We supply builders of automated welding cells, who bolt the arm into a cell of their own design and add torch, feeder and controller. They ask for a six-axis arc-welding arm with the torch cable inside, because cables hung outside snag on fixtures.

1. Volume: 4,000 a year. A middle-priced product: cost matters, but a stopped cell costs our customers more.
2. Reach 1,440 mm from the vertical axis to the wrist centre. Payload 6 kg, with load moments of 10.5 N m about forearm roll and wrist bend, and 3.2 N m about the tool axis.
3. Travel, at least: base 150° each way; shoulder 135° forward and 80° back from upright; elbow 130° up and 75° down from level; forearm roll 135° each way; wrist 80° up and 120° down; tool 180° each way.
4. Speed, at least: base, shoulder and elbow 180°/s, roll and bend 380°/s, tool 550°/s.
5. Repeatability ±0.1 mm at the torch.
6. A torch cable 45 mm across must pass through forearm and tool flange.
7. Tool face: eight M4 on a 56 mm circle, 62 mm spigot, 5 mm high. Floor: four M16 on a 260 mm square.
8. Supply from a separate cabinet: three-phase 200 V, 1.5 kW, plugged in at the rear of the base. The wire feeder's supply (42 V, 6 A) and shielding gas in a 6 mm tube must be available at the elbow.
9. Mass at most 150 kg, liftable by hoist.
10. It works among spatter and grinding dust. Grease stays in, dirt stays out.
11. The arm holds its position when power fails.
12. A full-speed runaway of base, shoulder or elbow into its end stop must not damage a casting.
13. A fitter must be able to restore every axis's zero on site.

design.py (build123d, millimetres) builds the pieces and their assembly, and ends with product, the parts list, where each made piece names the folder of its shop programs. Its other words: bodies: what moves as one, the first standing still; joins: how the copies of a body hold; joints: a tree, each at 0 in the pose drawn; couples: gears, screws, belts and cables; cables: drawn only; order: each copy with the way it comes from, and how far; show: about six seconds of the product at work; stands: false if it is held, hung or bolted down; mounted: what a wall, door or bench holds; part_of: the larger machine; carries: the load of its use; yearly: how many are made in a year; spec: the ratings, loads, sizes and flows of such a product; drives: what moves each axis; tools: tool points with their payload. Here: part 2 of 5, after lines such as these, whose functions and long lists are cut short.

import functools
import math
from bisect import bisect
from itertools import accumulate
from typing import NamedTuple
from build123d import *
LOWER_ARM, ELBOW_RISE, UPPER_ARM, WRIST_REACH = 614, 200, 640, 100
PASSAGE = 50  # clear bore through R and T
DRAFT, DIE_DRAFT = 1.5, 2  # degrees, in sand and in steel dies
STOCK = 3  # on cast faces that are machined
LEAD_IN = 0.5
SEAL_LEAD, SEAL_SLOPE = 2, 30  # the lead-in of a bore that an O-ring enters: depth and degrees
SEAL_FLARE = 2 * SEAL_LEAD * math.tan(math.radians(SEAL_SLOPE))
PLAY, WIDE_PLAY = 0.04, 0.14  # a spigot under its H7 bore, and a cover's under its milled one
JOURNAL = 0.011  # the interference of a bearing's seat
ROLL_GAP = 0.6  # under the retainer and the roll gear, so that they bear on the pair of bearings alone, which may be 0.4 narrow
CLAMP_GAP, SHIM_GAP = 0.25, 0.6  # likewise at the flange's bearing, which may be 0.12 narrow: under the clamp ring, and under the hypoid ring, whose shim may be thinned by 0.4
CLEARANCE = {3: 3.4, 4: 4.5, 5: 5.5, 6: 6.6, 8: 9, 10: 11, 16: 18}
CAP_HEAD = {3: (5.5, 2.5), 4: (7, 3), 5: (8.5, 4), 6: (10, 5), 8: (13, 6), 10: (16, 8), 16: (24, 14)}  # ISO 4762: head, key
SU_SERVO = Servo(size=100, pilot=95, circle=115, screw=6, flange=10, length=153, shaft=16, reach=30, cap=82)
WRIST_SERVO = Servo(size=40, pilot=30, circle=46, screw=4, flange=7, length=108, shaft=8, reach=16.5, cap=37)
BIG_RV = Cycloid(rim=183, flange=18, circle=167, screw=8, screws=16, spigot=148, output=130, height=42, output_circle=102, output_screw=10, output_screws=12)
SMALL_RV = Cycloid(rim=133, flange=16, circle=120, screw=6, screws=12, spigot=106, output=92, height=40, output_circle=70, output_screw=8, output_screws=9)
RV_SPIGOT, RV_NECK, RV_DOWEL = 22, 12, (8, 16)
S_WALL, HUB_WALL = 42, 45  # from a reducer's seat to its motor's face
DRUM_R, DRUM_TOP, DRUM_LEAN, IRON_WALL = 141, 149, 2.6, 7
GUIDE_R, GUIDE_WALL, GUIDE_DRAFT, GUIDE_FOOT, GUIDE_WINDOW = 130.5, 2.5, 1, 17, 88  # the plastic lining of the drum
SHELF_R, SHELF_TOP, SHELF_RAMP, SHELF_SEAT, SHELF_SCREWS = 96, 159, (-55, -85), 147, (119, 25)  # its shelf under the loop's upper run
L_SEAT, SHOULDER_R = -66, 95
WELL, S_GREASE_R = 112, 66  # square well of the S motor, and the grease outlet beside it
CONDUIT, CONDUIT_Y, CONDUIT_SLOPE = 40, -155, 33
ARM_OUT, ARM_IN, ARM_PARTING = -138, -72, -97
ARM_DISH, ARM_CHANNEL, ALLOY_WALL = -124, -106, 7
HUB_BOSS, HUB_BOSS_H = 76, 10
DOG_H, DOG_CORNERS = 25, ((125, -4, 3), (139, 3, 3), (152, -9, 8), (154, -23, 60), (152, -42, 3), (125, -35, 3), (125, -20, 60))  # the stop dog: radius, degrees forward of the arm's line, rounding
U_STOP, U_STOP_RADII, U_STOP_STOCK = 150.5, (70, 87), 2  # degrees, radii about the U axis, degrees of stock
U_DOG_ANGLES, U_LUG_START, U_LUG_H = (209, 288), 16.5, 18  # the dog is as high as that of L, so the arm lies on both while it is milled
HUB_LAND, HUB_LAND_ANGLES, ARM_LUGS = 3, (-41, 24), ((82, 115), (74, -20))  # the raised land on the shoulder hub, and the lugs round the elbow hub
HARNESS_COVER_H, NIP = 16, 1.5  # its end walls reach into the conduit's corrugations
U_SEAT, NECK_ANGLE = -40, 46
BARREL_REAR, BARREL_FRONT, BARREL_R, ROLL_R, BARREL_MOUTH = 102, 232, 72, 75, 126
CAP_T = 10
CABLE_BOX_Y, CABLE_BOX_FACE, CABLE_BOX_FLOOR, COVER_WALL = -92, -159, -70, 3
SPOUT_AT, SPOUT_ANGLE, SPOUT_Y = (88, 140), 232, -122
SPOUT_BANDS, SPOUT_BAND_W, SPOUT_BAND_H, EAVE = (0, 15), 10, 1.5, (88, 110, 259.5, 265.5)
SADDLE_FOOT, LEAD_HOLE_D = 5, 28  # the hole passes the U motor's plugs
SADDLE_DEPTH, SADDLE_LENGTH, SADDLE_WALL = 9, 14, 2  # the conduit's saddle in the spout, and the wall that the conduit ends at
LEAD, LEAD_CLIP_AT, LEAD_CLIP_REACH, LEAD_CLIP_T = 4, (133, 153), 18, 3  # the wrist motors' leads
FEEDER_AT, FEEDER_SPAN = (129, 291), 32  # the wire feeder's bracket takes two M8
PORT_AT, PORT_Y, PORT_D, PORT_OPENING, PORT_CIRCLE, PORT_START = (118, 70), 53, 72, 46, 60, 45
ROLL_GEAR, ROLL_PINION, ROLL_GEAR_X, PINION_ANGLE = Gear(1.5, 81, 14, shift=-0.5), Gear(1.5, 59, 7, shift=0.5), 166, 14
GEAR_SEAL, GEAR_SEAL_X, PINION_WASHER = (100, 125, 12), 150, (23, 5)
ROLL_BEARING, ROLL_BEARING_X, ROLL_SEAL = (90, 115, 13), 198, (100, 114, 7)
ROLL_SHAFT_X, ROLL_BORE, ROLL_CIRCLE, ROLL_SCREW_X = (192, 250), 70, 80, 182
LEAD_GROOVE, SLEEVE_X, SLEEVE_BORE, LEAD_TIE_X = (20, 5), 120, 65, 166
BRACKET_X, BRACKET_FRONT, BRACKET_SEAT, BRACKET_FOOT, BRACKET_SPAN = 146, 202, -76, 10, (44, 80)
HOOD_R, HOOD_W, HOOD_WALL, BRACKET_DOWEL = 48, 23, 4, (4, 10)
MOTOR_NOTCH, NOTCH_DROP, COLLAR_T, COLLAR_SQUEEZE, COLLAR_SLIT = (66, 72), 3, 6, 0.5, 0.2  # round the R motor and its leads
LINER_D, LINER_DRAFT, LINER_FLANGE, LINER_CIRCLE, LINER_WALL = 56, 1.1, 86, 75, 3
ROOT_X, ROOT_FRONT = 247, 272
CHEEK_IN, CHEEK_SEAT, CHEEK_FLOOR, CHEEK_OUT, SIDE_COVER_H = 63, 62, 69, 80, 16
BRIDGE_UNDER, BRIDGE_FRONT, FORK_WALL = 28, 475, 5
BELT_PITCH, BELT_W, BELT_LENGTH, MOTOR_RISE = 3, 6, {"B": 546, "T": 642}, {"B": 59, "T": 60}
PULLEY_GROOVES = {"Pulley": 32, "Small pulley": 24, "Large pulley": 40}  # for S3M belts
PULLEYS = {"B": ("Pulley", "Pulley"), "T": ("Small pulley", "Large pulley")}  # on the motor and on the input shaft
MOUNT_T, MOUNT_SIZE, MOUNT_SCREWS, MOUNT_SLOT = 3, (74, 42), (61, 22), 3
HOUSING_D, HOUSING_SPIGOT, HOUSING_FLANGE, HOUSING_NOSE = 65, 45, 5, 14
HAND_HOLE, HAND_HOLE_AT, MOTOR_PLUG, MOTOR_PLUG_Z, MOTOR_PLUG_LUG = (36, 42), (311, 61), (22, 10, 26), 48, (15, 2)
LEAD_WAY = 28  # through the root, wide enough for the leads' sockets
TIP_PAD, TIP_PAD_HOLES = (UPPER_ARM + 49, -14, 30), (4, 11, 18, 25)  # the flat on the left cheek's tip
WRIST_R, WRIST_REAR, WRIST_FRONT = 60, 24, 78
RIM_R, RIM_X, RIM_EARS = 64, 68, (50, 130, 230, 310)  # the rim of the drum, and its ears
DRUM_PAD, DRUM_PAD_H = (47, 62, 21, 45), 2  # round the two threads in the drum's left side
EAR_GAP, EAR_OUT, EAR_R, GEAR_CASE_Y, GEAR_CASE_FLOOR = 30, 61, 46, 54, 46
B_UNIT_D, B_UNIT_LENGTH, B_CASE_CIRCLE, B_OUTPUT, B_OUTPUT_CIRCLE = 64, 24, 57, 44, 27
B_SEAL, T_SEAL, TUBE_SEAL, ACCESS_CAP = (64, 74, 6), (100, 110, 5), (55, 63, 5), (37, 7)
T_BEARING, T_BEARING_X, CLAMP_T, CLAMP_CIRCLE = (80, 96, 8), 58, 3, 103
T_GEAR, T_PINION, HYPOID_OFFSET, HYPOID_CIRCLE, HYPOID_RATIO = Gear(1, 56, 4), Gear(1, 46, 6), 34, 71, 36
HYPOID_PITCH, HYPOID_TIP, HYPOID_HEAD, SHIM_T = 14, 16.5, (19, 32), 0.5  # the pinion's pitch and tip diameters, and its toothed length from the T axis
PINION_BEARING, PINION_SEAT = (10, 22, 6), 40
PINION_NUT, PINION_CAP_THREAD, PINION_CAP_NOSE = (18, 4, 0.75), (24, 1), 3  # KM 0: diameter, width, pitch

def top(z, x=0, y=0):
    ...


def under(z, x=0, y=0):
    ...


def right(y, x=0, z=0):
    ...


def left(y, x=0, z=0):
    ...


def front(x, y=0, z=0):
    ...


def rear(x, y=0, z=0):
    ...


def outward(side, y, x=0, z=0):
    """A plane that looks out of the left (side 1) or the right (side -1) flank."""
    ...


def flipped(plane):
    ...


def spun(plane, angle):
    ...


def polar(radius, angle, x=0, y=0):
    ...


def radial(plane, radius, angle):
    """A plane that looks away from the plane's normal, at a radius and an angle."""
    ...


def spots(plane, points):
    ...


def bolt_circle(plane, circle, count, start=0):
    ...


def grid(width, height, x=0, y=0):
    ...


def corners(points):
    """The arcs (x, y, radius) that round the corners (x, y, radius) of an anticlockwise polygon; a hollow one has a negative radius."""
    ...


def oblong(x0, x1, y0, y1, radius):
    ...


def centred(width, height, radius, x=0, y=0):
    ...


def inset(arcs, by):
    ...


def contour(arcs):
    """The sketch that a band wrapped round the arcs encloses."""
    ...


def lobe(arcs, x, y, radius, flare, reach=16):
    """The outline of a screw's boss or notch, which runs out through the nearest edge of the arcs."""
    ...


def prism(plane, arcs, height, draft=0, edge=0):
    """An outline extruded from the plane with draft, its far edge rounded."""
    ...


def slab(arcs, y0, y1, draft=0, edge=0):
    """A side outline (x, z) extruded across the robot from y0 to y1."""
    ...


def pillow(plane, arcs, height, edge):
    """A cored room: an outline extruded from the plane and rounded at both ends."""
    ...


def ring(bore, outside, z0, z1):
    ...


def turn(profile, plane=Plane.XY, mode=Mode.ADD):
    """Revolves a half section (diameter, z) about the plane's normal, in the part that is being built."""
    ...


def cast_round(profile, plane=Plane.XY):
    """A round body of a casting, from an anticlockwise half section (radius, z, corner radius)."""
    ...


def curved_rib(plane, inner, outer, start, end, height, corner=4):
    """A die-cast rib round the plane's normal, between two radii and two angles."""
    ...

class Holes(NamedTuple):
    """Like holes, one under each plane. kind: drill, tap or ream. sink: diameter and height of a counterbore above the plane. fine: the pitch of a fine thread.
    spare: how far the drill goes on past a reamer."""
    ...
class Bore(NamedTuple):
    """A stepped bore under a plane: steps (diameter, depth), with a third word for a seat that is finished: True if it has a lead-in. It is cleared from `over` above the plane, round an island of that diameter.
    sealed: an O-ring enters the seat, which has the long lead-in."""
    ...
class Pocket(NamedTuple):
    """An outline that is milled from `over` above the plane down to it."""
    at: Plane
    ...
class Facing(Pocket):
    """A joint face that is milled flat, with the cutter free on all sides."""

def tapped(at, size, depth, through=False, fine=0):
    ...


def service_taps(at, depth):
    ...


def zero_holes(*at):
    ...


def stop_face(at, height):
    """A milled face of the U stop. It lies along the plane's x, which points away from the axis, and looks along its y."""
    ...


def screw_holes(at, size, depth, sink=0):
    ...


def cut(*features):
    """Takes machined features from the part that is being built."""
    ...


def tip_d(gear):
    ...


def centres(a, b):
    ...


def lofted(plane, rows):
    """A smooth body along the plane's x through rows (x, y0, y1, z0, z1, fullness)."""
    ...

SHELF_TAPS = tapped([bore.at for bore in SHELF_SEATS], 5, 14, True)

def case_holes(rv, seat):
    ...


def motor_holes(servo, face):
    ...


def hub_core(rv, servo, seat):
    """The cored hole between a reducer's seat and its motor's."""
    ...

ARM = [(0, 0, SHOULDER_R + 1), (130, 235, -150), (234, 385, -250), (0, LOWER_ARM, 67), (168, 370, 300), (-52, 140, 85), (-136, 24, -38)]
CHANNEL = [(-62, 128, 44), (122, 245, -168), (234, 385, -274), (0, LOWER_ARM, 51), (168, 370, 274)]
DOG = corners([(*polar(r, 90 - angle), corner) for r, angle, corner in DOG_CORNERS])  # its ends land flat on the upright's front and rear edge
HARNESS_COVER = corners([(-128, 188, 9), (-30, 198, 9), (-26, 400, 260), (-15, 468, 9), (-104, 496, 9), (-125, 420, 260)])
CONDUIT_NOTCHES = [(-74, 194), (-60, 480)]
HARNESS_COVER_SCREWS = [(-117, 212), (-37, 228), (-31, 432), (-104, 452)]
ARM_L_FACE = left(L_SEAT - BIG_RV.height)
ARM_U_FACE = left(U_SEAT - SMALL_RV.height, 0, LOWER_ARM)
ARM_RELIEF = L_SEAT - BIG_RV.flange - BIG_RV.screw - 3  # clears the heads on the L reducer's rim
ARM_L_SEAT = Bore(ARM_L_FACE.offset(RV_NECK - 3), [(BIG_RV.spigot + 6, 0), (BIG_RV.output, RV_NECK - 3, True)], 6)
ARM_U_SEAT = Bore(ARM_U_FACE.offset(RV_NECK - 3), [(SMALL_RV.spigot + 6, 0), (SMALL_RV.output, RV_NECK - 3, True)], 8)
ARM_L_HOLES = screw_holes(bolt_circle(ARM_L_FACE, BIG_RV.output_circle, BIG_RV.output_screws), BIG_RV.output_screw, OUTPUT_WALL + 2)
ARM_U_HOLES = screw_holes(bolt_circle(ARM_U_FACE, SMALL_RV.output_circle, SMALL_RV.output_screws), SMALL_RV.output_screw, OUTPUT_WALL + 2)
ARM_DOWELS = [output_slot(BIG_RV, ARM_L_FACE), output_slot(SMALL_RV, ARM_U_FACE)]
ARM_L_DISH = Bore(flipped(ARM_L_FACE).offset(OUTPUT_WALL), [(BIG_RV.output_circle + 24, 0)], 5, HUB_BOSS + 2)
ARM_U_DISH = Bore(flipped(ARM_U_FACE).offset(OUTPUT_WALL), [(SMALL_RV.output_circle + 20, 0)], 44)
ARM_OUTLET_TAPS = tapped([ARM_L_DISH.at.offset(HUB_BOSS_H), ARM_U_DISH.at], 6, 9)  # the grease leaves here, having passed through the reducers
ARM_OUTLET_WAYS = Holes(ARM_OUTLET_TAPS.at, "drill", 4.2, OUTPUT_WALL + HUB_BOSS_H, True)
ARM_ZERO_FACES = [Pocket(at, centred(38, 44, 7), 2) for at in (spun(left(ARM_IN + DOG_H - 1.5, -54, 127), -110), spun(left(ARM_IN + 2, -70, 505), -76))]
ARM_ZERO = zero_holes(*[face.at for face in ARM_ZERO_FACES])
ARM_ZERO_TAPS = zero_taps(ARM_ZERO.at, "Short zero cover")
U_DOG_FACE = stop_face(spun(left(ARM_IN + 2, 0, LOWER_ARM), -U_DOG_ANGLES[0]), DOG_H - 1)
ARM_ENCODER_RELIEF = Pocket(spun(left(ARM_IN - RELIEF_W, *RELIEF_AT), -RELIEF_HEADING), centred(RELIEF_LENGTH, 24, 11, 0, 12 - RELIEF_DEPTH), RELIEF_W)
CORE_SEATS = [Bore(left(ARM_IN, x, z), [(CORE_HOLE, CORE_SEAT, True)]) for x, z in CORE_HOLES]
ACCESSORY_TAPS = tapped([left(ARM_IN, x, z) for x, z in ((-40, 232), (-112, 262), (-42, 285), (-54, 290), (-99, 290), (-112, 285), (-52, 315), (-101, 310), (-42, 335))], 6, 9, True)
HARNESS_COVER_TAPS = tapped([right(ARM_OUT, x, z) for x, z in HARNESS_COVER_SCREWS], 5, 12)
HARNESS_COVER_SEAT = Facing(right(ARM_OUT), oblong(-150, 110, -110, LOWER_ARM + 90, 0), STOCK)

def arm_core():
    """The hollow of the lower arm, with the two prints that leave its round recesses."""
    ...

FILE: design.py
@functools.cache
def arm_form():
    """A bowed beam between two hubs, with a channel for the conduit on its outer side."""
    face = ARM_OUT - 1.5
    with BuildPart() as land:
        rim, sector = SHOULDER_R + 1 + HUB_LAND, corners([(0, 0, 6), *[(*polar(150, angle), 6) for angle in HUB_LAND_ANGLES]])
        add(cast_round([(0, -3, 0), (rim - 0.1, -3, 0), (rim, 0, 0), (rim - 1.3, 34, 2), (0, 34, 0)], spun(right(ARM_PARTING), 180)))
        add(slab(sector, ARM_PARTING, face, DIE_DRAFT) + slab(sector, ARM_PARTING, ARM_IN, DIE_DRAFT), mode=Mode.INTERSECT)
    with BuildPart() as form:
        add(slab(ARM, ARM_PARTING, face, DIE_DRAFT, 10))
        add(slab(ARM, ARM_PARTING, ARM_IN, DIE_DRAFT, 13))
        add(cast_round([(0, -14, 0), (64, -14, 0), (62, 7, 2), (0, 7, 0)], left(ARM_IN, 0, LOWER_ARM)))
        add(slab(DOG, ARM_IN - 2, ARM_IN + DOG_H, DIE_DRAFT, 1.5))
        add(curved_rib(left(ARM_IN - 10, 0, LOWER_ARM), *U_STOP_RADII, -U_DOG_ANGLES[1], U_STOP_STOCK - U_DOG_ANGLES[0], DOG_H + 10))
        add([land.part, prism(ARM_ZERO.at[1].offset(-6), centred(32, 19, 6), 7.5, 15)])
        for radius, angle in ARM_LUGS:
            add([slab([(*polar(r, angle, 0, LOWER_ARM), 6) for r in (60, radius - 6)], ARM_PARTING, ARM_PARTING + way * 8, 5, 2) for way in (-1, 1)])
        add(slab([(0, 0, SHOULDER_R + 13), (-150, 0, 24), (0, -150, 24), (150, 0, 24), (120, 72, 24)], ARM_IN + 3, ARM_RELIEF, 13, 4), mode=Mode.SUBTRACT)
        for rv, face_at in ((BIG_RV, ARM_L_FACE), (SMALL_RV, ARM_U_FACE)):
            add(cast_round([(0, STOCK, 0), (rv.output / 2 - 4, STOCK, 3), (rv.output / 2 - 3, 20, 0), (0, 20, 0)], face_at), mode=Mode.SUBTRACT)
        add(slab([(0, 0, SHOULDER_R - 12), (130, 235, -168), (-72, 150, 44), (-136, 24, -52)], face - 1, ARM_DISH - 2, 25, 6), mode=Mode.SUBTRACT)
        add(slab(CHANNEL, face - 1, ARM_CHANNEL, 6, 14), mode=Mode.SUBTRACT)
        add(slab([(-2, LOWER_ARM + 10, 33), (32, LOWER_ARM + 80, 33)], face - 1, ARM_DISH + 4, 20, 10), mode=Mode.SUBTRACT)
        add(cast_round([(0, 0, 0), (HUB_BOSS / 2, 0, 0), (HUB_BOSS / 2 - 2, HUB_BOSS_H, 3), (0, HUB_BOSS_H, 0)], ARM_L_DISH.at))
    return form.part


@functools.cache
def arm_casting():
    with BuildPart() as casting:
        add(arm_form())
        add(arm_core(), mode=Mode.SUBTRACT)
    return casting.part


def make_lower_arm():
    with BuildPart() as arm:
        add(arm_casting())
        cut(ARM_L_SEAT, ARM_U_SEAT, ARM_L_HOLES, ARM_U_HOLES, *ARM_DOWELS, *CORE_SEATS, ACCESSORY_TAPS)
        cut(HARNESS_COVER_SEAT, ARM_L_DISH, ARM_U_DISH, HARNESS_COVER_TAPS, ARM_OUTLET_TAPS, ARM_OUTLET_WAYS)
        cut(*ARM_ZERO_FACES, ARM_ZERO, ARM_ZERO_TAPS, U_DOG_FACE, ARM_ENCODER_RELIEF)
    return arm.part


# ================================================================ elbow housing
U_AT = right(U_SEAT)
U_MOTOR_FACE = flipped(U_AT.offset(-HUB_WALL))
NECK = spun(right(0), NECK_ANGLE)
NECK_ROWS = [(-79, -13, 13, -16, 13, 2.6), (-76, -25, 25, -27, 21, 2.9), (-69, -40, 40, -38, 28, 3.2), (-57, -56, 56, -46, 33, 3.5), (-40, -69, 69, -50, 35, 3.7),
             (-20, -77, 77, -51, 36, 3.8), (0, -80, 80, -51, 36, 3.8), (22, -81, 77, -51, 36, 3.8), (44, -81, 66, -51, 36, 3.8), (64, -81, 49, -51, 36, 3.7),
             (85, -81, 30, -51, 37, 3.6), (108, -81, 17, -51, 38, 3.5), (132, -81, 14, -51, 40, 3.4), (156, -81, 21, -52, 43, 3.3), (180, -81, 34, -53, 46, 3.2),
             (204, -81, 42, -54, 49, 3.1), (228, -81, 44, -54, 51, 3), (252, -81, 40, -53, 52, 2.8), (276, -80, 30, -50, 50, 2.6)]
NECK_ROOM = [(40, -73, 46, -42, 27, 3.4), (76, -73, 24, -43, 29, 3.4), (108, -73, 9, -44, 31, 3.5), (132, -73, 6, -44, 33, 3.4), (160, -73, 14, -45, 36, 3.3), (200, -66, 30, -44, 40, 3.1), (225, -30, 30, -34, 34, 2.6)]
NECK_LAND, NECK_RIB = corners([(150, 62, 12), (222, 126, 12), (137, 126, 12), (112, 88, 12)]), [(109, 28, 7), (126, 29, 7)]
CABLE_BOX = corners([(103, 297, 12), (103, 156, 14), (136, 134, 14), (222, 174, 22), (224, 301, 40)])
CABLE_BOX_TOP = corners([(107, 262, 12), (107, 164, 14), (138, 146, 14), (196, 174, 16), (198, 264, 18)])
CABLE_BOX_SCREWS = [(112, 288), (205, 283), (213, 183), (152, 151)]
SPOUT = Plane((SPOUT_AT[0], SPOUT_Y, SPOUT_AT[1]), (0, 1, 0), (math.cos(math.radians(SPOUT_ANGLE)), 0, math.sin(math.radians(SPOUT_ANGLE))))
PINION_Y, PINION_Z = polar(centres(ROLL_GEAR, ROLL_PINION), 180 - PINION_ANGLE, 0, ELBOW_RISE)
BARREL_FACE = BARREL_FRONT - ROLL_GAP
ROLL_FRONT, ROLL_REAR = front(BARREL_FACE, 0, ELBOW_RISE), rear(BARREL_REAR, 0, ELBOW_RISE)
RETAINER_CIRCLE, CAP_CIRCLE = ROLL_R + ROLL_BEARING[1] / 2 + 1.5, BARREL_R + BARREL_MOUTH / 2
PORT = left(PORT_Y, *PORT_AT)
MESH_X = ROLL_GEAR_X + ROLL_GEAR.width / 2
BRACKET_AT = right(BRACKET_SEAT, MESH_X, PINION_Z)
BRACKET_SOLE = corners([(BRACKET_X - MESH_X, -55, 6), (28, -55, 14), (28, 55, 14), (BRACKET_X - MESH_X, 55, 6)])
BRACKET_DOWELS = spots(BRACKET_AT, [(-20, 26), (22, -30)])

U_LUG_END = U_DOG_ANGLES[0] - U_STOP

ELBOW_U_FACE = Bore(U_AT, [(SMALL_RV.rim + 12, 0), (SMALL_RV.spigot, RV_SPIGOT + 3, True)], U_LUG_H + 1, sealed=True)
U_LUG_FACE = stop_face(spun(U_AT, U_LUG_END), U_LUG_H + 1)
ELBOW_U_TAPS = tapped(case_holes(SMALL_RV, U_AT), SMALL_RV.screw, 16)
ELBOW_MOTOR_SEAT = Bore(U_MOTOR_FACE, [(136, 0), (SU_SERVO.pilot, HUB_WALL - RV_SPIGOT, True)], 50)
ELBOW_MOTOR_TAPS = tapped(motor_holes(SU_SERVO, U_MOTOR_FACE), SU_SERVO.screw, 13)
ROLL_FACE = Facing(ROLL_FRONT, centred(170, 180, 0), STOCK + 4)
ROLL_SEAT = Bore(ROLL_FRONT, [(ROLL_BEARING[1], BARREL_FACE - ROLL_BEARING_X, True), (ROLL_BEARING[1] - 7, BARREL_FACE - ROLL_BEARING_X + 12)], sealed=True)
RETAINER_TAPS = tapped(bolt_circle(ROLL_FRONT, RETAINER_CIRCLE, 8, 22.5), 5, 13)
CAP_SEAT = Bore(ROLL_REAR, [(2 * BARREL_R + 2, 0), (BARREL_MOUTH, 17, True)], 36)
GEAR_SEAL_SEAT = Bore(rear(GEAR_SEAL_X, 0, ELBOW_RISE), [(GEAR_SEAL[1], GEAR_SEAL[2], False), (tip_d(ROLL_GEAR) + 0.5, GEAR_SEAL[2] + 3)], 4)  # the cast slope leads the seal in
CAP_TAPS = tapped(bolt_circle(ROLL_REAR, CAP_CIRCLE, 6, 30), 4, 9)
CABLE_BOX_SEAT = Facing(right(CABLE_BOX_Y), oblong(55, 235, 105, 312, 0), STOCK + 1)
CABLE_BOX_TAPS = tapped([right(CABLE_BOX_Y, x, z) for x, z in CABLE_BOX_SCREWS], 4, 10)
BRACKET_PAD = Pocket(BRACKET_AT, inset(BRACKET_SOLE, -1), BRACKET_SEAT - CABLE_BOX_Y + STOCK)
BRACKET_TAPS = tapped(spots(BRACKET_AT, grid(*BRACKET_SPAN)), 5, 11.5)
BRACKET_PAD_PINS = Holes(BRACKET_DOWELS, "ream", BRACKET_DOWEL[0], BRACKET_DOWEL[1] / 2)
LEAD_CLIP_TAP = tapped([spun(right(CABLE_BOX_FLOOR, *LEAD_CLIP_AT), 90)], 4, 9)
FEEDER_SEAT = Pocket(top(FEEDER_AT[1], FEEDER_AT[0]), centred(34, 72, 9), 4)
FEEDER_TAPS = tapped(spots(FEEDER_SEAT.at, grid(0, FEEDER_SPAN)[1:3]), 8, 14)
SERVICE_SEATS = [rear(103, -81, 269), left(CABLE_BOX_FLOOR + 9, 131, 281)]  # feeder socket and gas union
SERVICE_TAPS = [service_taps(SERVICE_SEATS[:1], 8)._replace(sink=(17, 3)), service_taps([flipped(SERVICE_SEATS[1]).offset(9)], 9)]
ELBOW_ZERO = zero_holes(radial(right(-8), 78.7, 165), top(ELBOW_RISE + ROLL_R - 0.3, BARREL_FRONT - 16))
PORT_FACE = Bore(PORT, [(PORT_D + 6, 0)], STOCK + 1)
PORT_TAPS = tapped(bolt_circle(PORT, PORT_CIRCLE, 4, PORT_START), 4, 8)
LEAD_HOLE = Plane(NECK.from_local_coords((128, 14, -8)), NECK.x_dir, NECK.y_dir)
NECK_SEAT = Bore(right(-33, 84, 13), [(13, 0)], 4)
NECK_TAP = tapped([NECK_SEAT.at], 6, 8, True)
U_GREASE_TAPS = tapped([under(-77, 0, -8)], 6, 9)  # inlet
U_GREASE_SEATS = [Bore(at, [(16, 0)], 5) for at in U_GREASE_TAPS.at]
U_GREASE_WAYS = Holes(U_GREASE_TAPS.at, "drill", 4.2, 78 - SU_SERVO.pilot / 2, True)
SADDLE_TAP = tapped([spun(right(CABLE_BOX_Y, *polar(-SADDLE_DEPTH, SPOUT_ANGLE, *SPOUT_AT)), SPOUT_ANGLE)], 4, 7, True)


def spout_section(depth):
    """A plane that looks into the cable box, at a depth behind the spout's mouth, with its x toward the cover."""
    return spun(flipped(SPOUT), 180).offset(depth)


def spout_outline(half, start=0, end=62):
    """The conduit's spout on the cable box, seen from the side, between two depths behind its mouth."""
    return corners([(*polar(across, SPOUT_ANGLE + 90, *polar(-depth, SPOUT_ANGLE, *SPOUT_AT)), 4) for depth, across in ((start, -half), (start, half), (end, half), (end, -half))])


def motor_notch(side):
    """The way for the R motor and its collar through the back of the tray (side 1) or of its cover (side -1)."""
    return slab(centred(30, MOTOR_NOTCH[1], 3, 101, PINION_Z - NOTCH_DROP), CABLE_BOX_Y - (STOCK + 1) * (side > 0), PINION_Y + side * MOTOR_NOTCH[0] / 2, DIE_DRAFT)


@functools.cache
def elbow_casting():
    """The U hub, a hollow slanting neck, the barrel of the roll axis and the tray of the cable box."""
    axis, land = front(0, 0, ELBOW_RISE), GEAR_SEAL[1] / 2 - STOCK
    with BuildPart() as tray:
        add(slab(inset(CABLE_BOX, 6), CABLE_BOX_Y - STOCK - 1, CABLE_BOX_FLOOR, DIE_DRAFT, 3))
        add([slab(lobe(CABLE_BOX, x, z, 7.5, 5), CABLE_BOX_FLOOR + 1, CABLE_BOX_FLOOR - 29, 3) for x, z in CABLE_BOX_SCREWS], mode=Mode.SUBTRACT)
        add(prism(BRACKET_AT.offset(-7), inset(BRACKET_SOLE, 1), 9, 5), mode=Mode.SUBTRACT)
    with BuildPart() as neck_room:
        add(lofted(NECK, NECK_ROOM))
        turn(ring(0, SMALL_RV.rim + 11, -60, 60), right(0), Mode.SUBTRACT)
        turn(ring(0, 2 * BARREL_R + 14, BARREL_REAR - 20, BARREL_REAR + 13), spun(axis, 90), Mode.SUBTRACT)  # the rear cap's seat
        turn(ring(0, 2 * BARREL_R + 1, GEAR_SEAL_X - 5, BARREL_FRONT), spun(axis, 90), Mode.SUBTRACT)  # the wall that shuts the roll gears off from the neck
        add(cast_round([(0, -12, 0), (PORT_D / 2, -12, 2), (PORT_D / 2 + 3, 0, 0), (0, 0, 0)], PORT), mode=Mode.SUBTRACT)
    with BuildPart() as casting:
        add(lofted(NECK, NECK_ROWS))
        add(cast_round([(0, 90, 0), (BARREL_R, 90, 0), (ROLL_R, BARREL_FRONT + 10, 0), (0, BARREL_FRONT + 10, 0)], spun(axis, 180)))
        ends = corners([(BARREL_REAR - 5, 122, 8), (-120, 122, 8), (-120, -120, 8), (BARREL_FRONT + 5, -120, 8), (BARREL_FRONT + 5, 320, 8), (BARREL_REAR - 5, 320, 8)])
        add(slab(ends, 0, -80, DIE_DRAFT) + slab(ends, 0, 80, DIE_DRAFT), mode=Mode.INTERSECT)
        add(cast_round([(0, -30, 0), (SMALL_RV.rim / 2 + 4, -30, 0), (SMALL_RV.rim / 2 + 2, STOCK, 0), (0, STOCK, 0)], U_AT))
        add(slab(corners([(105, 268, 12), (105, 156, 14), (137, 137, 14), (219, 175, 22), (220, 268, 16)]), -10, CABLE_BOX_FLOOR + 2, DIE_DRAFT))
        add(slab(inset(CABLE_BOX, -1), CABLE_BOX_FLOOR, CABLE_BOX_Y - STOCK, DIE_DRAFT))
        add(slab(inset(CABLE_BOX, -1), CABLE_BOX_FLOOR, CABLE_BOX_FLOOR + 9, DIE_DRAFT, 7))
        add(slab(spout_outline(25), CABLE_BOX_Y + 7, CABLE_BOX_Y - STOCK, DIE_DRAFT))
        add([slab(corners([(112, 262, 6), (150, 262, 6), (140, 294, 6), (118, 294, 6)]), 0, way * 30, 3, 3) for way in (-1, 1)])  # wire feeder lug
        add([slab(NECK_LAND, 40, PORT_Y + 1.5, 30), slab(NECK_RIB, -15, -45, 4, 3)])
        add(curved_rib(U_AT.offset(-16), SMALL_RV.rim / 2, U_STOP_RADII[1], U_LUG_START, U_LUG_END + U_STOP_STOCK, U_LUG_H + 16))  # the stop lug, milled inside with the reducer's seat
        add(cast_round([(0, -24, 0), (PORT_D / 2 + 3, -24, 0), (PORT_D / 2 + 0.5, STOCK - 1, 0), (0, STOCK - 1, 0)], PORT))
        add(cast_round([(0, 80, 0), (BARREL_MOUTH / 2 - STOCK, 80, 0), (BARREL_MOUTH / 2 - STOCK, BARREL_REAR + 13, 0), (BARREL_R - 6.5, BARREL_REAR + 16, 3), (BARREL_R - 6.5, GEAR_SEAL_X - 6, 3),
                        (land, GEAR_SEAL_X + 2, 0), (land, ROLL_GEAR_X - 3.5, 0), (BARREL_R - 5.5, ROLL_GEAR_X - 2.5, 3), (BARREL_R - 5.5, ROLL_BEARING_X - 10, 5),
                        (ROLL_BEARING[1] / 2 - 6, ROLL_BEARING_X - 8, 0), (ROLL_BEARING[1] / 2 - 6, 260, 0), (0, 260, 0)], spun(axis, 90)), mode=Mode.SUBTRACT)
        add(neck_room.part, mode=Mode.SUBTRACT)
        add(tray.part, mode=Mode.SUBTRACT)
        turn(ring(0, 2 * HOOD_R + 2, -9, 9), spun(front(MESH_X, PINION_Y, PINION_Z), 180), Mode.SUBTRACT)  # gear window
        add(slab(oblong(117, 142, 160, 258, 9), CABLE_BOX_FLOOR - 1, -20), mode=Mode.SUBTRACT)  # cable window
        add(motor_notch(1), mode=Mode.SUBTRACT)
        add(cast_round([(0, -22, 0), (PORT_OPENING / 2 - 1, -22, 0), (PORT_OPENING / 2, 6, 0), (0, 6, 0)], PORT), mode=Mode.SUBTRACT)
        add(cast_round([(0, STOCK, 0), (64.5, STOCK, 3), (66.5, 52, 0), (0, 52, 0)], U_MOTOR_FACE), mode=Mode.SUBTRACT)
        add(hub_core(SMALL_RV, SU_SERVO, U_AT), mode=Mode.SUBTRACT)
        turn(ring(0, LEAD_HOLE_D, -14, 4), LEAD_HOLE, Mode.SUBTRACT)
    return casting.part


def make_elbow_housing():
    with BuildPart() as housing:
        add(elbow_casting())
        cut(ELBOW_U_FACE, U_LUG_FACE, ELBOW_U_TAPS, NECK_SEAT, NECK_TAP, CABLE_BOX_SEAT, CABLE_BOX_TAPS, SADDLE_TAP, BRACKET_PAD, BRACKET_TAPS, BRACKET_PAD_PINS, LEAD_CLIP_TAP)
        cut(ELBOW_MOTOR_SEAT, ELBOW_MOTOR_TAPS, PORT_FACE, PORT_TAPS)
        cut(ROLL_FACE, ROLL_SEAT, RETAINER_TAPS, CAP_SEAT, GEAR_SEAL_SEAT, CAP_TAPS)
        cut(*U_GREASE_SEATS, U_GREASE_TAPS, U_GREASE_WAYS, FEEDER_SEAT, FEEDER_TAPS, *SERVICE_TAPS, ELBOW_ZERO)
    return housing.part


# ================================================================ upper arm
SIDE = {"B": -1, "T": 1}  # the bend drive lies in the right cheek, the twist drive in the left
CHEEK_ROOT = [(372, -200, 300), (296, 73, 24), (298, 24, 28), (388, -78, -92)]

CHEEK = {-1: [(UPPER_ARM, 0, 55), (628, 260, -203), *CHEEK_ROOT, (520, -170, -150)], 1: [(UPPER_ARM, 0, 47), *CHEEK_ROOT, (500, -320, -300)]}
COVER_SCREWS = {-1: [(281, 83), (280, 20), (326, 10), (414, 17), (503, -6), (582, -26), (688, -8), (598, 52), (460, 80), (372, 93)],
                1: [(281, 83), (280, 20), (345, 15), (425, 15), (500, -4), (578, -23), (672, -24), (668, 28), (592, 50), (516, 67), (440, 84), (364, 93)]}
MOTOR_ROOM = corners([(276, BRIDGE_UNDER + FORK_WALL, 6), (BRIDGE_FRONT - 7, BRIDGE_UNDER + FORK_WALL, 6), (BRIDGE_FRONT - 7, 81, 6), (385, 98, 280), (276, 90, 18)])
PITCH_R = {axis: [PULLEY_GROOVES[name] * BELT_PITCH / (2 * math.pi) for name in pair] for axis, pair in PULLEYS.items()}
BELT_RUN = {axis: (BELT_LENGTH[axis] - math.pi * sum(PITCH_R[axis])) / 2 for axis in SIDE}
BELT_CENTRES = {axis: BELT_RUN[axis] - (b - a) ** 2 / (2 * BELT_RUN[axis]) for axis, (a, b) in PITCH_R.items()}
BELT_ANGLE = {axis: math.degrees(math.asin(MOTOR_RISE[axis] / BELT_CENTRES[axis])) for axis in SIDE}
TIP = {axis: outward(side, CHEEK_FLOOR, UPPER_ARM) for axis, side in SIDE.items()}
MOUNT = {axis: spun(outward(side, CHEEK_FLOOR, *polar(BELT_CENTRES[axis], 180 - BELT_ANGLE[axis], UPPER_ARM)), side * BELT_ANGLE[axis]) for axis, side in SIDE.items()}
ROLL_BOLTS = [polar(ROLL_CIRCLE / 2, angle) for angle in range(0, 360, 30) if angle % 90]

ROOT_FACE = Facing(rear(ROOT_X), centred(170, 170, 0), STOCK + 4)
ROOT_SEAT = Bore(rear(ROOT_X), [(ROLL_SEAL[0], ROLL_SHAFT_X[1] - ROOT_X, True), (SLEEVE_BORE, 14), (LINER_D + 1, ROOT_FRONT - ROOT_X + 16)])
ROOT_TAPS = tapped(spots(rear(ROLL_SHAFT_X[1]), ROLL_BOLTS), 5, 14)
B_UNIT_SEAT = Pocket(front(UPPER_ARM - B_UNIT_D / 2 - 5), oblong(-CHEEK_SEAT, -CHEEK_SEAT + 24, -50, 50, 10.5), B_UNIT_D + 10)
CHEEK_FACE = {side: Facing(outward(side, CHEEK_OUT, 480), centred(460, 230, 0), STOCK) for side in (-1, 1)}
CHEEK_TAPS = {side: tapped([outward(side, CHEEK_OUT, x, z) for x, z in COVER_SCREWS[side]], 4, 9) for side in (-1, 1)}
TIP_SEAT = {axis: Bore(TIP[axis], [(B_CASE_CIRCLE + 9, 0), (HOUSING_SPIGOT, 11, True)], STOCK) for axis in SIDE}
TIP_TAPS = tapped(bolt_circle(TIP["T"], B_CASE_CIRCLE, 6), 3, 9, True)
B_CASE_HOLES = screw_holes(bolt_circle(TIP["B"], B_CASE_CIRCLE, 12), 3, 9)
MOUNT_SEAT = {axis: Pocket(MOUNT[axis], centred(MOUNT_SIZE[0] + MOUNT_SLOT + 1, MOUNT_SIZE[1] + 1, 5.5), CHEEK_OUT - CHEEK_FLOOR) for axis in SIDE}
MOUNT_TAPS = {axis: tapped(spots(MOUNT[axis], grid(*MOUNT_SCREWS)), 4, 8, True) for axis in SIDE}
PLUG_AT = {axis: Plane((HAND_HOLE_AT[0], side * (CHEEK_FLOOR + 1.5), MOTOR_PLUG_Z), (0, 0, -1), (0, side, 0)) for axis, side in SIDE.items()}
PLUG_TAPS = {axis: tapped(spots(PLUG_AT[axis], [(MOTOR_PLUG_LUG[0], 0)]), 3, 7) for axis in SIDE}
FORK_ZERO = zero_holes(top(ROLL_R + 0.3, ROOT_X + 7), top(CHEEK[-1][0][2] + 0.5, UPPER_ARM, -CHEEK_FLOOR + 2))
CHIN_TAP = tapped([front(ROOT_FRONT, 0, -62)], 6, 10)
TIP_PAD_TAPS = tapped([front(TIP_PAD[0], CHEEK_FLOOR + 1, z) for z in TIP_PAD_HOLES], 3, 4)
COVER_PLUG_TAP = tapped([left(CHEEK_OUT + SIDE_COVER_H, UPPER_ARM + 33, 6)], 6, 7, True)  # to look for grease in the belt's room


def cheek_room(side):
    """The belt's room in a cheek, between the bosses of the cover screws."""
    with BuildPart() as room:
        add(slab(inset(CHEEK[side], FORK_WALL), side * (CHEEK_OUT + 3), side * (CHEEK_FLOOR + 1.5), 3, 3))
        add([slab(lobe(CHEEK[side], x, z, 5.5, 5), side * CHEEK_FLOOR, side * (CHEEK_OUT + 4), 3) for x, z in COVER_SCREWS[side]], mode=Mode.SUBTRACT)
    return room.part


@functools.cache
def fork_casting():
    """A round root, a bridge that holds the wrist motors above the torch cable, and two cheeks."""
    with BuildPart() as root:
        add(cast_round([(0, ROOT_X - 10, 0), (ROLL_R, ROOT_X - 10, 0), (ROLL_R + 2, 400, 0), (0, 400, 0)], spun(front(0), 90)))
        chin = corners([(ROOT_X - 5, -90, 5), (266, -90, 5), (336, 6, 60), (385, 22, 5), (385, 90, 5), (ROOT_X - 5, 90, 5)])
        add(slab(chin, 0, -80, DIE_DRAFT) + slab(chin, 0, 80, DIE_DRAFT), mode=Mode.INTERSECT)
    with BuildPart() as motor_room:
        add(pillow(right(CHEEK_IN - 1), MOTOR_ROOM, 2 * CHEEK_IN - 2, 4))
        add(pillow(right(LEAD_WAY / 2), corners([(ROOT_X - 12, 20, 4), (264, 20, 4), (268, 34, 4), (295, 34, 4), (295, 62, 4), (258, 62, 4), (256, 46, 4), (ROOT_X - 12, 46, 4)]), LEAD_WAY, 3))
    with BuildPart() as casting:
        add([slab(inset(CHEEK[side], -2.8), 0, side * (CHEEK_OUT + 2), DIE_DRAFT) for side in (-1, 1)])
        add(root.part)
        mouth = corners([(ROOT_FRONT, -44, 30), (400, -CHEEK_IN, 200), (760, -CHEEK_IN, 14), (760, CHEEK_IN, 14), (400, CHEEK_IN, 200), (ROOT_FRONT, 44, 30)])
        add(prism(top(-100), mouth, 100 + BRIDGE_UNDER, edge=12), mode=Mode.SUBTRACT)
        add(prism(top(0), oblong(BRIDGE_FRONT, 800, -CHEEK_IN, CHEEK_IN, 45), 120), mode=Mode.SUBTRACT)
        add(cast_round([(0, -2, 0), (B_UNIT_D / 2 + 3, -2, 0), (B_UNIT_D / 2 + 1, 3, 0), (0, 3, 0)], left(-CHEEK_IN, UPPER_ARM)))
        add(slab(oblong(UPPER_ARM, *TIP_PAD, 3), CHEEK_IN, CHEEK_OUT + 2, DIE_DRAFT))
        add([cheek_room(side) for side in (-1, 1)], mode=Mode.SUBTRACT)
        add(motor_room.part, mode=Mode.SUBTRACT)
        turn([(0, ROOT_X - 12), (LINER_D - 4, ROOT_X - 12), (LINER_D - 4, 300), (0, 300)], front(0), Mode.SUBTRACT)
        for axis, side in SIDE.items():
            add(prism(flipped(MOUNT[axis].offset(3)), centred(WRIST_SERVO.size + 7, WRIST_SERVO.size + 2.5, 3), 17, DIE_DRAFT), mode=Mode.SUBTRACT)
            add(prism(flipped(outward(side, CHEEK_FLOOR + 3, *HAND_HOLE_AT)), centred(*HAND_HOLE, 8), 17, DIE_DRAFT), mode=Mode.SUBTRACT)  # hand hole for the plugs
    return casting.part


def make_upper_arm():
    with BuildPart() as fork:
        add(fork_casting())
        cut(ROOT_FACE, ROOT_SEAT, ROOT_TAPS, B_UNIT_SEAT, B_CASE_HOLES, TIP_TAPS, FORK_ZERO, CHIN_TAP, TIP_PAD_TAPS)
        for axis, side in SIDE.items():
            cut(CHEEK_FACE[side], CHEEK_TAPS[side], TIP_SEAT[axis], MOUNT_SEAT[axis], MOUNT_TAPS[axis], PLUG_TAPS[axis])
    return fork.part


# ================================================================ wrist body
HYPOID_AT = (math.sqrt(centres(T_GEAR, T_PINION) ** 2 - HYPOID_OFFSET ** 2), -HYPOID_OFFSET)
LOBE_R = 34
GEAR_CASE = [(0, 0, EAR_R), (*HYPOID_AT, LOBE_R)]
GEAR_CASE_SCREWS = [polar(40, angle) for angle in (60, 140, 220)] + [polar(LOBE_R - 5.5, angle, *HYPOID_AT) for angle in (235, 320)]
GEAR_CASE_DOWEL = (3, 8)
GEAR_CASE_DOWELS = [polar(40, 100), polar(LOBE_R - 5.5, 278, *HYPOID_AT)]
B_OUTPUT_Y = -CHEEK_SEAT + B_UNIT_LENGTH
T_FRONT = front(WRIST_FRONT)
CLAMP_X = T_BEARING_X + T_BEARING[2]

WRIST_FACE = Facing(T_FRONT, centred(150, 170, 0), STOCK + 3)
T_BORE = Bore(T_FRONT, [(T_SEAL[1], WRIST_FRONT - CLAMP_X + CLAMP_GAP, True), (T_BEARING[1], WRIST_FRONT - T_BEARING_X, True), (T_BEARING[1] - 4, 36),
                        (72, WRIST_FRONT - WRIST_REAR - 7), (TUBE_SEAL[1], WRIST_FRONT - WRIST_REAR - 2, True), (TUBE_SEAL[0] + 2, WRIST_FRONT - WRIST_REAR + 4)])
CLAMP_TAPS = tapped(bolt_circle(front(CLAMP_X - CLAMP_GAP), CLAMP_CIRCLE, 6), 3, 7)
B_EAR_FACE = Facing(right(-EAR_OUT, 15), centred(150, 120, 0), STOCK)
B_BORE = Bore(right(-EAR_OUT), [(B_SEAL[1], B_SEAL[2], True), (B_UNIT_D + 2, EAR_OUT + B_OUTPUT_Y - 2), (B_OUTPUT, EAR_OUT + B_OUTPUT_Y, True)])
B_OUTPUT_HOLES = screw_holes(bolt_circle(right(B_OUTPUT_Y), B_OUTPUT_CIRCLE, 6), 4, 9)
B_SCREW_SEAT = Bore(left(-EAR_GAP - 1), [(B_OUTPUT_CIRCLE + 9, 0)], STOCK)
GEAR_CASE_FACE = Pocket(left(GEAR_CASE_Y), [(0, 0, EAR_R - 1), (HYPOID_AT[0], HYPOID_OFFSET, LOBE_R - 1)], 8)
GEAR_ROOM = Bore(left(GEAR_CASE_Y), [(tip_d(T_GEAR) + 3, GEAR_CASE_Y - GEAR_CASE_FLOOR), (ACCESS_CAP[0], GEAR_CASE_Y - EAR_GAP + 1, True)])
HYPOID_ROOM = Bore(left(GEAR_CASE_Y, *HYPOID_AT), [(tip_d(T_PINION) + 2, GEAR_CASE_Y - GEAR_CASE_FLOOR), (PINION_BEARING[1], GEAR_CASE_Y - PINION_SEAT, True),
                                                   (HYPOID_TIP + 1.5, GEAR_CASE_Y - HYPOID_HEAD[0] + 1)])
THRUST_SEAT = Bore(right(-EAR_OUT, *HYPOID_AT), [(PINION_BEARING[1], EAR_OUT - PINION_SEAT, False), (HYPOID_TIP + 1.5, EAR_OUT - HYPOID_HEAD[0] + 1)])
PINION_CAP_TAP = tapped([THRUST_SEAT.at], PINION_CAP_THREAD[0], 7.5, fine=PINION_CAP_THREAD[1])
HYPOID_WAY = Pocket(front(WRIST_REAR + 7, 0, -HYPOID_OFFSET), centred(2 * HYPOID_HEAD[0] + 6, HYPOID_PITCH, 5.5), 12)  # for the pinion's shank
GEAR_CASE_TAPS = tapped([left(GEAR_CASE_Y, x, z) for x, z in GEAR_CASE_SCREWS], 3, 8)
GEAR_CASE_PINS = Holes([left(GEAR_CASE_Y, x, z) for x, z in GEAR_CASE_DOWELS], "ream", GEAR_CASE_DOWEL[0], 5)
T_GREASE_SEAT = Bore(top(69, 51), [(13, 0)], 4)
T_GREASE_TAP = tapped([T_GREASE_SEAT.at], 6, 9)
T_GREASE_WAY = Holes([T_GREASE_SEAT.at], "drill", 4.2, 24, True)
B_INLET_TAP = tapped([B_SCREW_SEAT.at], 6, 7, True)  # through the unit's hollow output
B_OUTLET_TAP = tapped([rear(1.6 - EAR_R, -47)], 6, 12, True)
WRIST_ZERO = zero_holes(top(EAR_R - 1.5, 0, -47), top(71, 68))
DRUM_TAPS = tapped([radial(front(54), WRIST_R + DRUM_PAD_H, angle) for angle in (27, 37)], 4, 6)


@functools.cache
def wrist_casting():
    """The drum of the twist axis between two ears: the B unit sits in the right one, the twist gears in the left."""
    with BuildPart() as pad:
        turn(ring(0, 2 * (WRIST_R + DRUM_PAD_H), WRIST_REAR, RIM_X), front(0))
        add(slab(inset(oblong(*DRUM_PAD, 3), -1.5), 0, RIM_R, DIE_DRAFT), mode=Mode.INTERSECT)
    with BuildPart() as casting:
        add(cast_round([(0, WRIST_REAR, 0), (WRIST_R - 3, WRIST_REAR, 8), (WRIST_R, 48, 30), (WRIST_R, RIM_X - 3, 0), (RIM_R, RIM_X, 2), (RIM_R, WRIST_FRONT + 8, 0), (0, WRIST_FRONT + 8, 0)],
                       spun(front(0), 90)))
        for y, z in (polar(RIM_R + 7, angle) for angle in RIM_EARS):
            add(slab(oblong(RIM_X - 6, WRIST_FRONT + 14, *sorted((z, z / 2)), 8), 0, y, DIE_DRAFT, 5))
        nose = oblong(0, WRIST_FRONT + 4.5, -80, 80, 5)
        add(slab(nose, 0, -EAR_OUT - 2, DIE_DRAFT) + slab(nose, 0, EAR_OUT, DIE_DRAFT), mode=Mode.INTERSECT)
        add(slab([(0, 0, EAR_R), (*HYPOID_AT, 19), (28, 0, 38)], 0, -EAR_OUT - 2, DIE_DRAFT, 5))
        add([slab(GEAR_CASE, 0, GEAR_CASE_Y + 2, DIE_DRAFT), pad.part])
        add(slab([(*HYPOID_AT, LOBE_R), (30, -16, 20)], 0, -26, DIE_DRAFT, 6))
        add([slab(corners([(34, 45, 7), (76, 45, 7), (76, 71, 7), (42, 71, 7)]), 0, way * 26, 4, 4) for way in (-1, 1)])  # pad of the grease nipple
        add(prism(top(-90), oblong(-70, WRIST_REAR, -EAR_GAP, EAR_GAP, 4), 180), mode=Mode.SUBTRACT)
        add(cast_round([(0, 10, 0), (TUBE_SEAL[0] / 2 - 2, 10, 0), (TUBE_SEAL[0] / 2 - 2, 33, 0), (33, 34, 3), (33, 44, 0), (43, 45, 3), (44, 68, 0), (52, 69, 3), (52, 95, 0), (0, 95, 0)], front(0)), mode=Mode.SUBTRACT)
        add(cast_round([(0, -18, 0), (B_UNIT_D / 2 - 3, -18, 3), (B_UNIT_D / 2 - 1, 5, 0), (0, 5, 0)], right(-EAR_OUT)), mode=Mode.SUBTRACT)
        add(cast_round([(0, 1.5, 0), (tip_d(T_GEAR) / 2 - 1, 1.5, 3), (tip_d(T_GEAR) / 2, 20, 0), (0, 20, 0)], left(GEAR_CASE_FLOOR)), mode=Mode.SUBTRACT)
    return casting.part


def make_wrist_body():
    with BuildPart() as wrist:
        add(wrist_casting())
        cut(WRIST_FACE, T_BORE, CLAMP_TAPS, B_EAR_FACE, B_BORE, B_OUTPUT_HOLES, THRUST_SEAT, PINION_CAP_TAP)
        cut(GEAR_CASE_FACE, GEAR_ROOM, B_SCREW_SEAT, HYPOID_WAY, HYPOID_ROOM, GEAR_CASE_TAPS, GEAR_CASE_PINS)
        cut(T_GREASE_SEAT, T_GREASE_TAP, T_GREASE_WAY, B_INLET_TAP, B_OUTLET_TAP, WRIST_ZERO, DRUM_TAPS)
    return wrist.part


# ================================================================ cast and moulded covers
COVER_LAND = 4  # under the head of a cover screw


def scallops(arcs, screws, size, y, height, land, flare=2):
    """The notches in a cover's edge for the heads of its screws, with their cored holes, and the bosses that these raise inside it."""
    side, lean = math.copysign(1, y), math.tan(math.radians(DIE_DRAFT))
    radius, crown = CAP_HEAD[size][0] / 2 + 1 + height * lean, y + side * (height + 1)
    notches = [slab(lobe(arcs, x, z, radius, flare), crown, y + side * land, DIE_DRAFT, 0.6) for x, z in screws]
    holes = [cast_round([(0, -1, 0), (CLEARANCE[size] / 2, -1, 0), (CLEARANCE[size] / 2 + 6 * lean, 5, 0), (0, 5, 0)], outward(side, abs(y), x, z)) for x, z in screws]
    return notches + holes, [slab(lobe(arcs, x, z, radius + COVER_WALL, flare), crown, y - 2 * side, DIE_DRAFT) for x, z in screws]


def side_cover_forms(side):
    """The outer form of a side cover, and the room in it."""
    notches, bosses = scallops(CHEEK[side], COVER_SCREWS[side], 4, side * CHEEK_OUT, SIDE_COVER_H, COVER_LAND)
    with BuildPart() as outer:
        add(slab(CHEEK[side], side * CHEEK_OUT, side * (CHEEK_OUT + SIDE_COVER_H), 3, 7))
        add(notches, mode=Mode.SUBTRACT)
    with BuildPart() as room:
        add(slab(inset(CHEEK[side], COVER_WALL), side * (CHEEK_OUT - 1), side * (CHEEK_OUT + SIDE_COVER_H - COVER_WALL), 3, 4))
        add(bosses, mode=Mode.SUBTRACT)
        if side > 0:
            add(cast_round([(0, -6.5, 0), (5.5, -6.5, 1), (6, 0, 0), (0, 0, 0)], *COVER_PLUG_TAP.at), mode=Mode.SUBTRACT)
    return outer.part, room.part


def make_cover(outer, room, *holes):
    with BuildPart() as cover:
        add(outer)
        add(room, mode=Mode.SUBTRACT)
        if holes:
            cut(*holes)
    return cover.part


def make_right_cover():
    return make_cover(*side_cover_forms(-1))


def make_left_cover():
    return make_cover(*side_cover_forms(1), COVER_PLUG_TAP)


def tunnel(radius, start, length, foot):
    """An arch over the conduit, along the spout."""
    splay = radius + 2
    return prism(SPOUT.offset(start), [(0, 0, radius), (foot, -splay, 0), (foot, splay, 0)], length)


def cable_cover_forms():
    """The outer form of the cable box's cover, and the room in it with the ways for the conduit and the R motor."""
    notches, bosses = scallops(CABLE_BOX, CABLE_BOX_SCREWS, 4, CABLE_BOX_Y, CABLE_BOX_Y - CABLE_BOX_FACE, COVER_LAND, 6)
    forms = []
    for wall in (0, COVER_WALL):
        with BuildPart() as form:
            for y, outline in ((CABLE_BOX_Y, CABLE_BOX), (CABLE_BOX_FACE + wall, CABLE_BOX_TOP)):
                with BuildSketch(right(y)):
                    add(contour(inset(outline, wall)))
            loft(ruled=True)
            fillet(form.faces().sort_by(Axis.Y)[0].edges(), 10 - wall)
        forms.append(form.part)
    with BuildPart() as spout:
        add(tunnel(CONDUIT / 2 + COVER_WALL, -60, 62, CABLE_BOX_Y - SPOUT_Y))
        add(slab(spout_outline(30), CABLE_BOX_Y, CABLE_BOX_FACE, DIE_DRAFT), mode=Mode.INTERSECT)
    with BuildPart() as bands:
        add([slab(spout_outline(36, depth, depth + SPOUT_BAND_W), CABLE_BOX_Y, CABLE_BOX_FACE, DIE_DRAFT) for depth in SPOUT_BANDS])
        add(tunnel(CONDUIT / 2 + COVER_WALL + SPOUT_BAND_H, -60, 62, CABLE_BOX_Y - SPOUT_Y), mode=Mode.INTERSECT)
    with BuildPart() as outer:
        add([forms[0], spout.part, bands.part, slab(oblong(*EAVE, 2.4), CABLE_BOX_Y, CABLE_BOX_FACE + 16, DIE_DRAFT)])
        add(notches, mode=Mode.SUBTRACT)
    with BuildPart() as room:
        add(forms[1])
        add(bosses, mode=Mode.SUBTRACT)
        add(tunnel((CONDUIT - NIP) / 2, -60, 64, CABLE_BOX_Y - SPOUT_Y))
        add(motor_notch(-1))
    return outer.part, room.part


def make_cable_box_cover():
    return make_cover(*cable_cover_forms())


def harness_cover_forms():
    """The outer form of the lower arm's cover, and the room in it with a notch at each end for the conduit."""
    notches, bosses = scallops(HARNESS_COVER, HARNESS_COVER_SCREWS, 5, ARM_OUT, HARNESS_COVER_H, COVER_WALL)
    with BuildPart() as outer:
        add(slab(HARNESS_COVER, ARM_OUT, ARM_OUT - HARNESS_COVER_H, 3, 7))
        add(notches, mode=Mode.SUBTRACT)
    with BuildPart() as room:
        add(slab(inset(HARNESS_COVER, COVER_WALL), ARM_OUT + 1, ARM_OUT - HARNESS_COVER_H + COVER_WALL, 3, 4))
        add(bosses, mode=Mode.SUBTRACT)
        fillet(room.edges(Select.NEW).filter_by(lambda edge: edge.center().Y < ARM_OUT), COVER_WALL / 2)  # where the bosses meet roof and wall
        add([slab(centred(42, 50, 14, x, z), ARM_OUT + 1, ARM_CHANNEL - CONDUIT + NIP, 30, 8) for x, z in CONDUIT_NOTCHES])
    return outer.part, room.part


def make_harness_cover():
    return make_cover(*harness_cover_forms())


def liner_forms():
    """The outer form of the flanged tube that keeps the torch cable off the wrist motors' leads, and its bore"""
    length, hole, taper = ROOT_FRONT - LINER_X, CLEARANCE[4], LINER_ROOT - LINER_D
    with BuildPart() as outer:
        turn([(0, 0), (LINER_FLANGE, 0), (LINER_FLANGE - 0.2, LINER_WALL), (LINER_ROOT, LINER_WALL, 0.8), (LINER_D, length, 0.8), (0, length)], left(0))
        for at in bolt_circle(left(0), LINER_CIRCLE, 4, 45):
            turn([(0, 0), (hole, 0), (hole + 0.2, LINER_WALL), (0, LINER_WALL)], at, Mode.SUBTRACT)
    with BuildPart() as bore:
        turn([(0, 0), (PASSAGE + taper + 4, 0), (PASSAGE + taper, 3), (PASSAGE, length), (0, length)], left(0))
    return outer.part, bore.part


def make_liner():
    return make_cover(*liner_forms())


def guide_forms():
    """The outer form of the drum's lining, and the room in it. It keeps the harness's loop off the iron, and its shelf carries the upper run past the connector box"""
    height, reach = SHELF_TOP - GUIDE_FOOT + 1, GUIDE_R + 10
    roof = corners([(-reach, 0, 3), (reach, 0, 3), (reach, DRUM_TOP + 2, 3), (SHELF_RAMP[0] + 6, DRUM_TOP + 2, 20), (SHELF_RAMP[1], SHELF_TOP, 60), (-reach, SHELF_TOP, 3)])
    wells = SHELF_TAPS.at
    with BuildPart() as outer:
        with BuildSketch(top(GUIDE_FOOT)):
            Circle(GUIDE_R)
        extrude(amount=height, taper=GUIDE_DRAFT)
        add(slab(roof, reach, -reach), mode=Mode.INTERSECT)
        for at in wells:
            turn([(0, 0), (CLEARANCE[5] + 0.5, 0), (CLEARANCE[5] + 0.6, GUIDE_WALL), (10, GUIDE_WALL), (10.4, 13), (0, 13)], at, Mode.SUBTRACT)
    with BuildPart() as shelf:
        with Locations((SHELF_RAMP[0], 0, SHELF_SEAT - 10)):
            Box(reach + SHELF_RAMP[0] - 5, 2 * GUIDE_R, height, align=(Align.MAX, Align.CENTER, Align.MIN))
        add(slab(inset(roof, GUIDE_WALL), reach, -reach), mode=Mode.SUBTRACT)
        Cylinder(SHELF_R, 4 * SHELF_TOP, mode=Mode.SUBTRACT)
        add([cast_round([(0, 0, 0), (8, 0, 0), (8.4, 12, 0), (0, 12, 0)], at) for at in wells])
    with BuildPart() as room:
        with BuildSketch(top(GUIDE_FOOT)):
            Circle(GUIDE_R - GUIDE_WALL)
        extrude(amount=height, taper=GUIDE_DRAFT)
        add(shelf.part, mode=Mode.SUBTRACT)
        window = [(GUIDE_WINDOW + 4, 0, 0), (GUIDE_WINDOW - 4, DRUM_TOP + 1, 12)]
        add(prism(front(-reach), corners(window + [(-y, z, r) for y, z, r in reversed(window)]), reach + SHELF_RAMP[1]) - shelf.part)
    return outer.part, room.part


def make_harness_guide():
    return make_cover(*guide_forms())


# ================================================================ turned pieces: half sections (diameter, z, chamfer), the outside from z = 0 up and the bore back
C = LEAD_IN
MOTOR_BASE = [(BIG_RV.rim - WIDE_PLAY, 0, C), (BIG_RV.rim - WIDE_PLAY, S_WALL, C), (BIG_RV.spigot + SEAL_FLARE, S_WALL), (BIG_RV.spigot, S_WALL - SEAL_LEAD), (BIG_RV.spigot, S_WALL - RV_SPIGOT - 3),
              (SU_SERVO.pilot, S_WALL - RV_SPIGOT - 3), (SU_SERVO.pilot, 0, C)]
MOTOR_BASE_HOLES = screw_holes(case_holes(BIG_RV, under(0)), BIG_RV.screw, S_WALL)
MOTOR_BASE_TAPS = tapped(motor_holes(SU_SERVO, under(0)), SU_SERVO.screw, 11.5)
MOTOR_BASE_WAYS = Holes(bolt_circle(under(0), 2 * S_GREASE_R, 4), "drill", 5, S_WALL - RV_SPIGOT - 3, True)  # for grease

RETAINER_NOSE = BARREL_FRONT - ROLL_BEARING_X - 2 * ROLL_BEARING[2]
RETAINER_LENGTH = RETAINER_NOSE + ROOT_X - 1 - BARREL_FRONT
RETAINER = [(ROLL_BEARING[1] - WIDE_PLAY, 0, C), (ROLL_BEARING[1] - WIDE_PLAY, RETAINER_NOSE), (2 * ROLL_R, RETAINER_NOSE, C), (2 * ROLL_R, RETAINER_LENGTH, 1),
            (ROLL_SEAL[1], RETAINER_LENGTH, C), (ROLL_SEAL[1], RETAINER_LENGTH - ROLL_SEAL[2]), (ROLL_BEARING[1] - 7, RETAINER_LENGTH - ROLL_SEAL[2]), (ROLL_BEARING[1] - 7, 0)]
RETAINER_HOLES = screw_holes(bolt_circle(top(RETAINER_LENGTH - 5.5), RETAINER_CIRCLE, 8, 22.5), 5, RETAINER_LENGTH - RETAINER_NOSE - 5.5, 6)
R_INLET_TAP = tapped([radial(top(RETAINER_NOSE + 5), ROLL_R, 0)], 6, 9)  # the grease passes both bearings and the gears, and leaves by the bracket
R_INLET_WAY = Holes(R_INLET_TAP.at, "drill", 2.5, 22, True)
RETAINER_MARK_TAPS = tapped([radial(top(RETAINER_NOSE + 5), ROLL_R, angle) for angle in (14, 30, 38, 46)], 4, 5)

CAP_NOSE = 4
LINER_X, LINER_SEAT = BARREL_REAR - CAP_T, CAP_NOSE + CAP_T - LINER_WALL
LINER_ROOT = round(LINER_D + 2 * (ROOT_FRONT - LINER_X) * math.tan(math.radians(LINER_DRAFT)))
REAR_CAP = [(BARREL_MOUTH - WIDE_PLAY, 0, C), (BARREL_MOUTH - WIDE_PLAY, CAP_NOSE), (2 * BARREL_R, CAP_NOSE, C), (2 * BARREL_R, CAP_NOSE + 4, 1), (CAP_CIRCLE - 9, CAP_NOSE + 4),
            (CAP_CIRCLE - 9, CAP_NOSE + CAP_T, 3), (LINER_FLANGE + 1, CAP_NOSE + CAP_T, C), (LINER_FLANGE + 1, LINER_SEAT), (LINER_ROOT + 0.4, LINER_SEAT, 1), (LINER_ROOT + 0.4, 2),
            (BARREL_MOUTH - 10, 2), (BARREL_MOUTH - 10, 0)]
REAR_CAP_HOLES = screw_holes(bolt_circle(top(CAP_NOSE + 4), CAP_CIRCLE, 6, 30), 4, 4)
LINER_TAPS = tapped(bolt_circle(top(LINER_SEAT), LINER_CIRCLE, 4, 45), 4, LINER_SEAT - 2, True)

SHAFT_LENGTH, SHAFT_SEAT = ROLL_SHAFT_X[1] - ROLL_SHAFT_X[0], ROLL_BEARING_X + 2 * ROLL_BEARING[2] - ROLL_SHAFT_X[0]
ROLL_SHAFT = [(ROLL_BEARING[0] + JOURNAL, 0, C), (ROLL_BEARING[0] + JOURNAL, SHAFT_SEAT), (ROLL_BEARING[0] + 7, SHAFT_SEAT), (ROLL_BEARING[0] + 7, SHAFT_SEAT + 3), (ROLL_SEAL[0] - PLAY, SHAFT_SEAT + 3),
              (ROLL_SEAL[0] - PLAY, SHAFT_LENGTH, C), (ROLL_BORE, SHAFT_LENGTH, C), (ROLL_BORE, 0, C)]
ROLL_SHAFT_HOLES = screw_holes(spots(under(0), ROLL_BOLTS), 5, SHAFT_LENGTH)
ROLL_SHAFT_TAPS = tapped(bolt_circle(under(0), ROLL_CIRCLE, 4)[1:], 5, 12)
SLEEVE_SEAT, SLEEVE_LENGTH = (x - SLEEVE_X for x in ROLL_SHAFT_X)
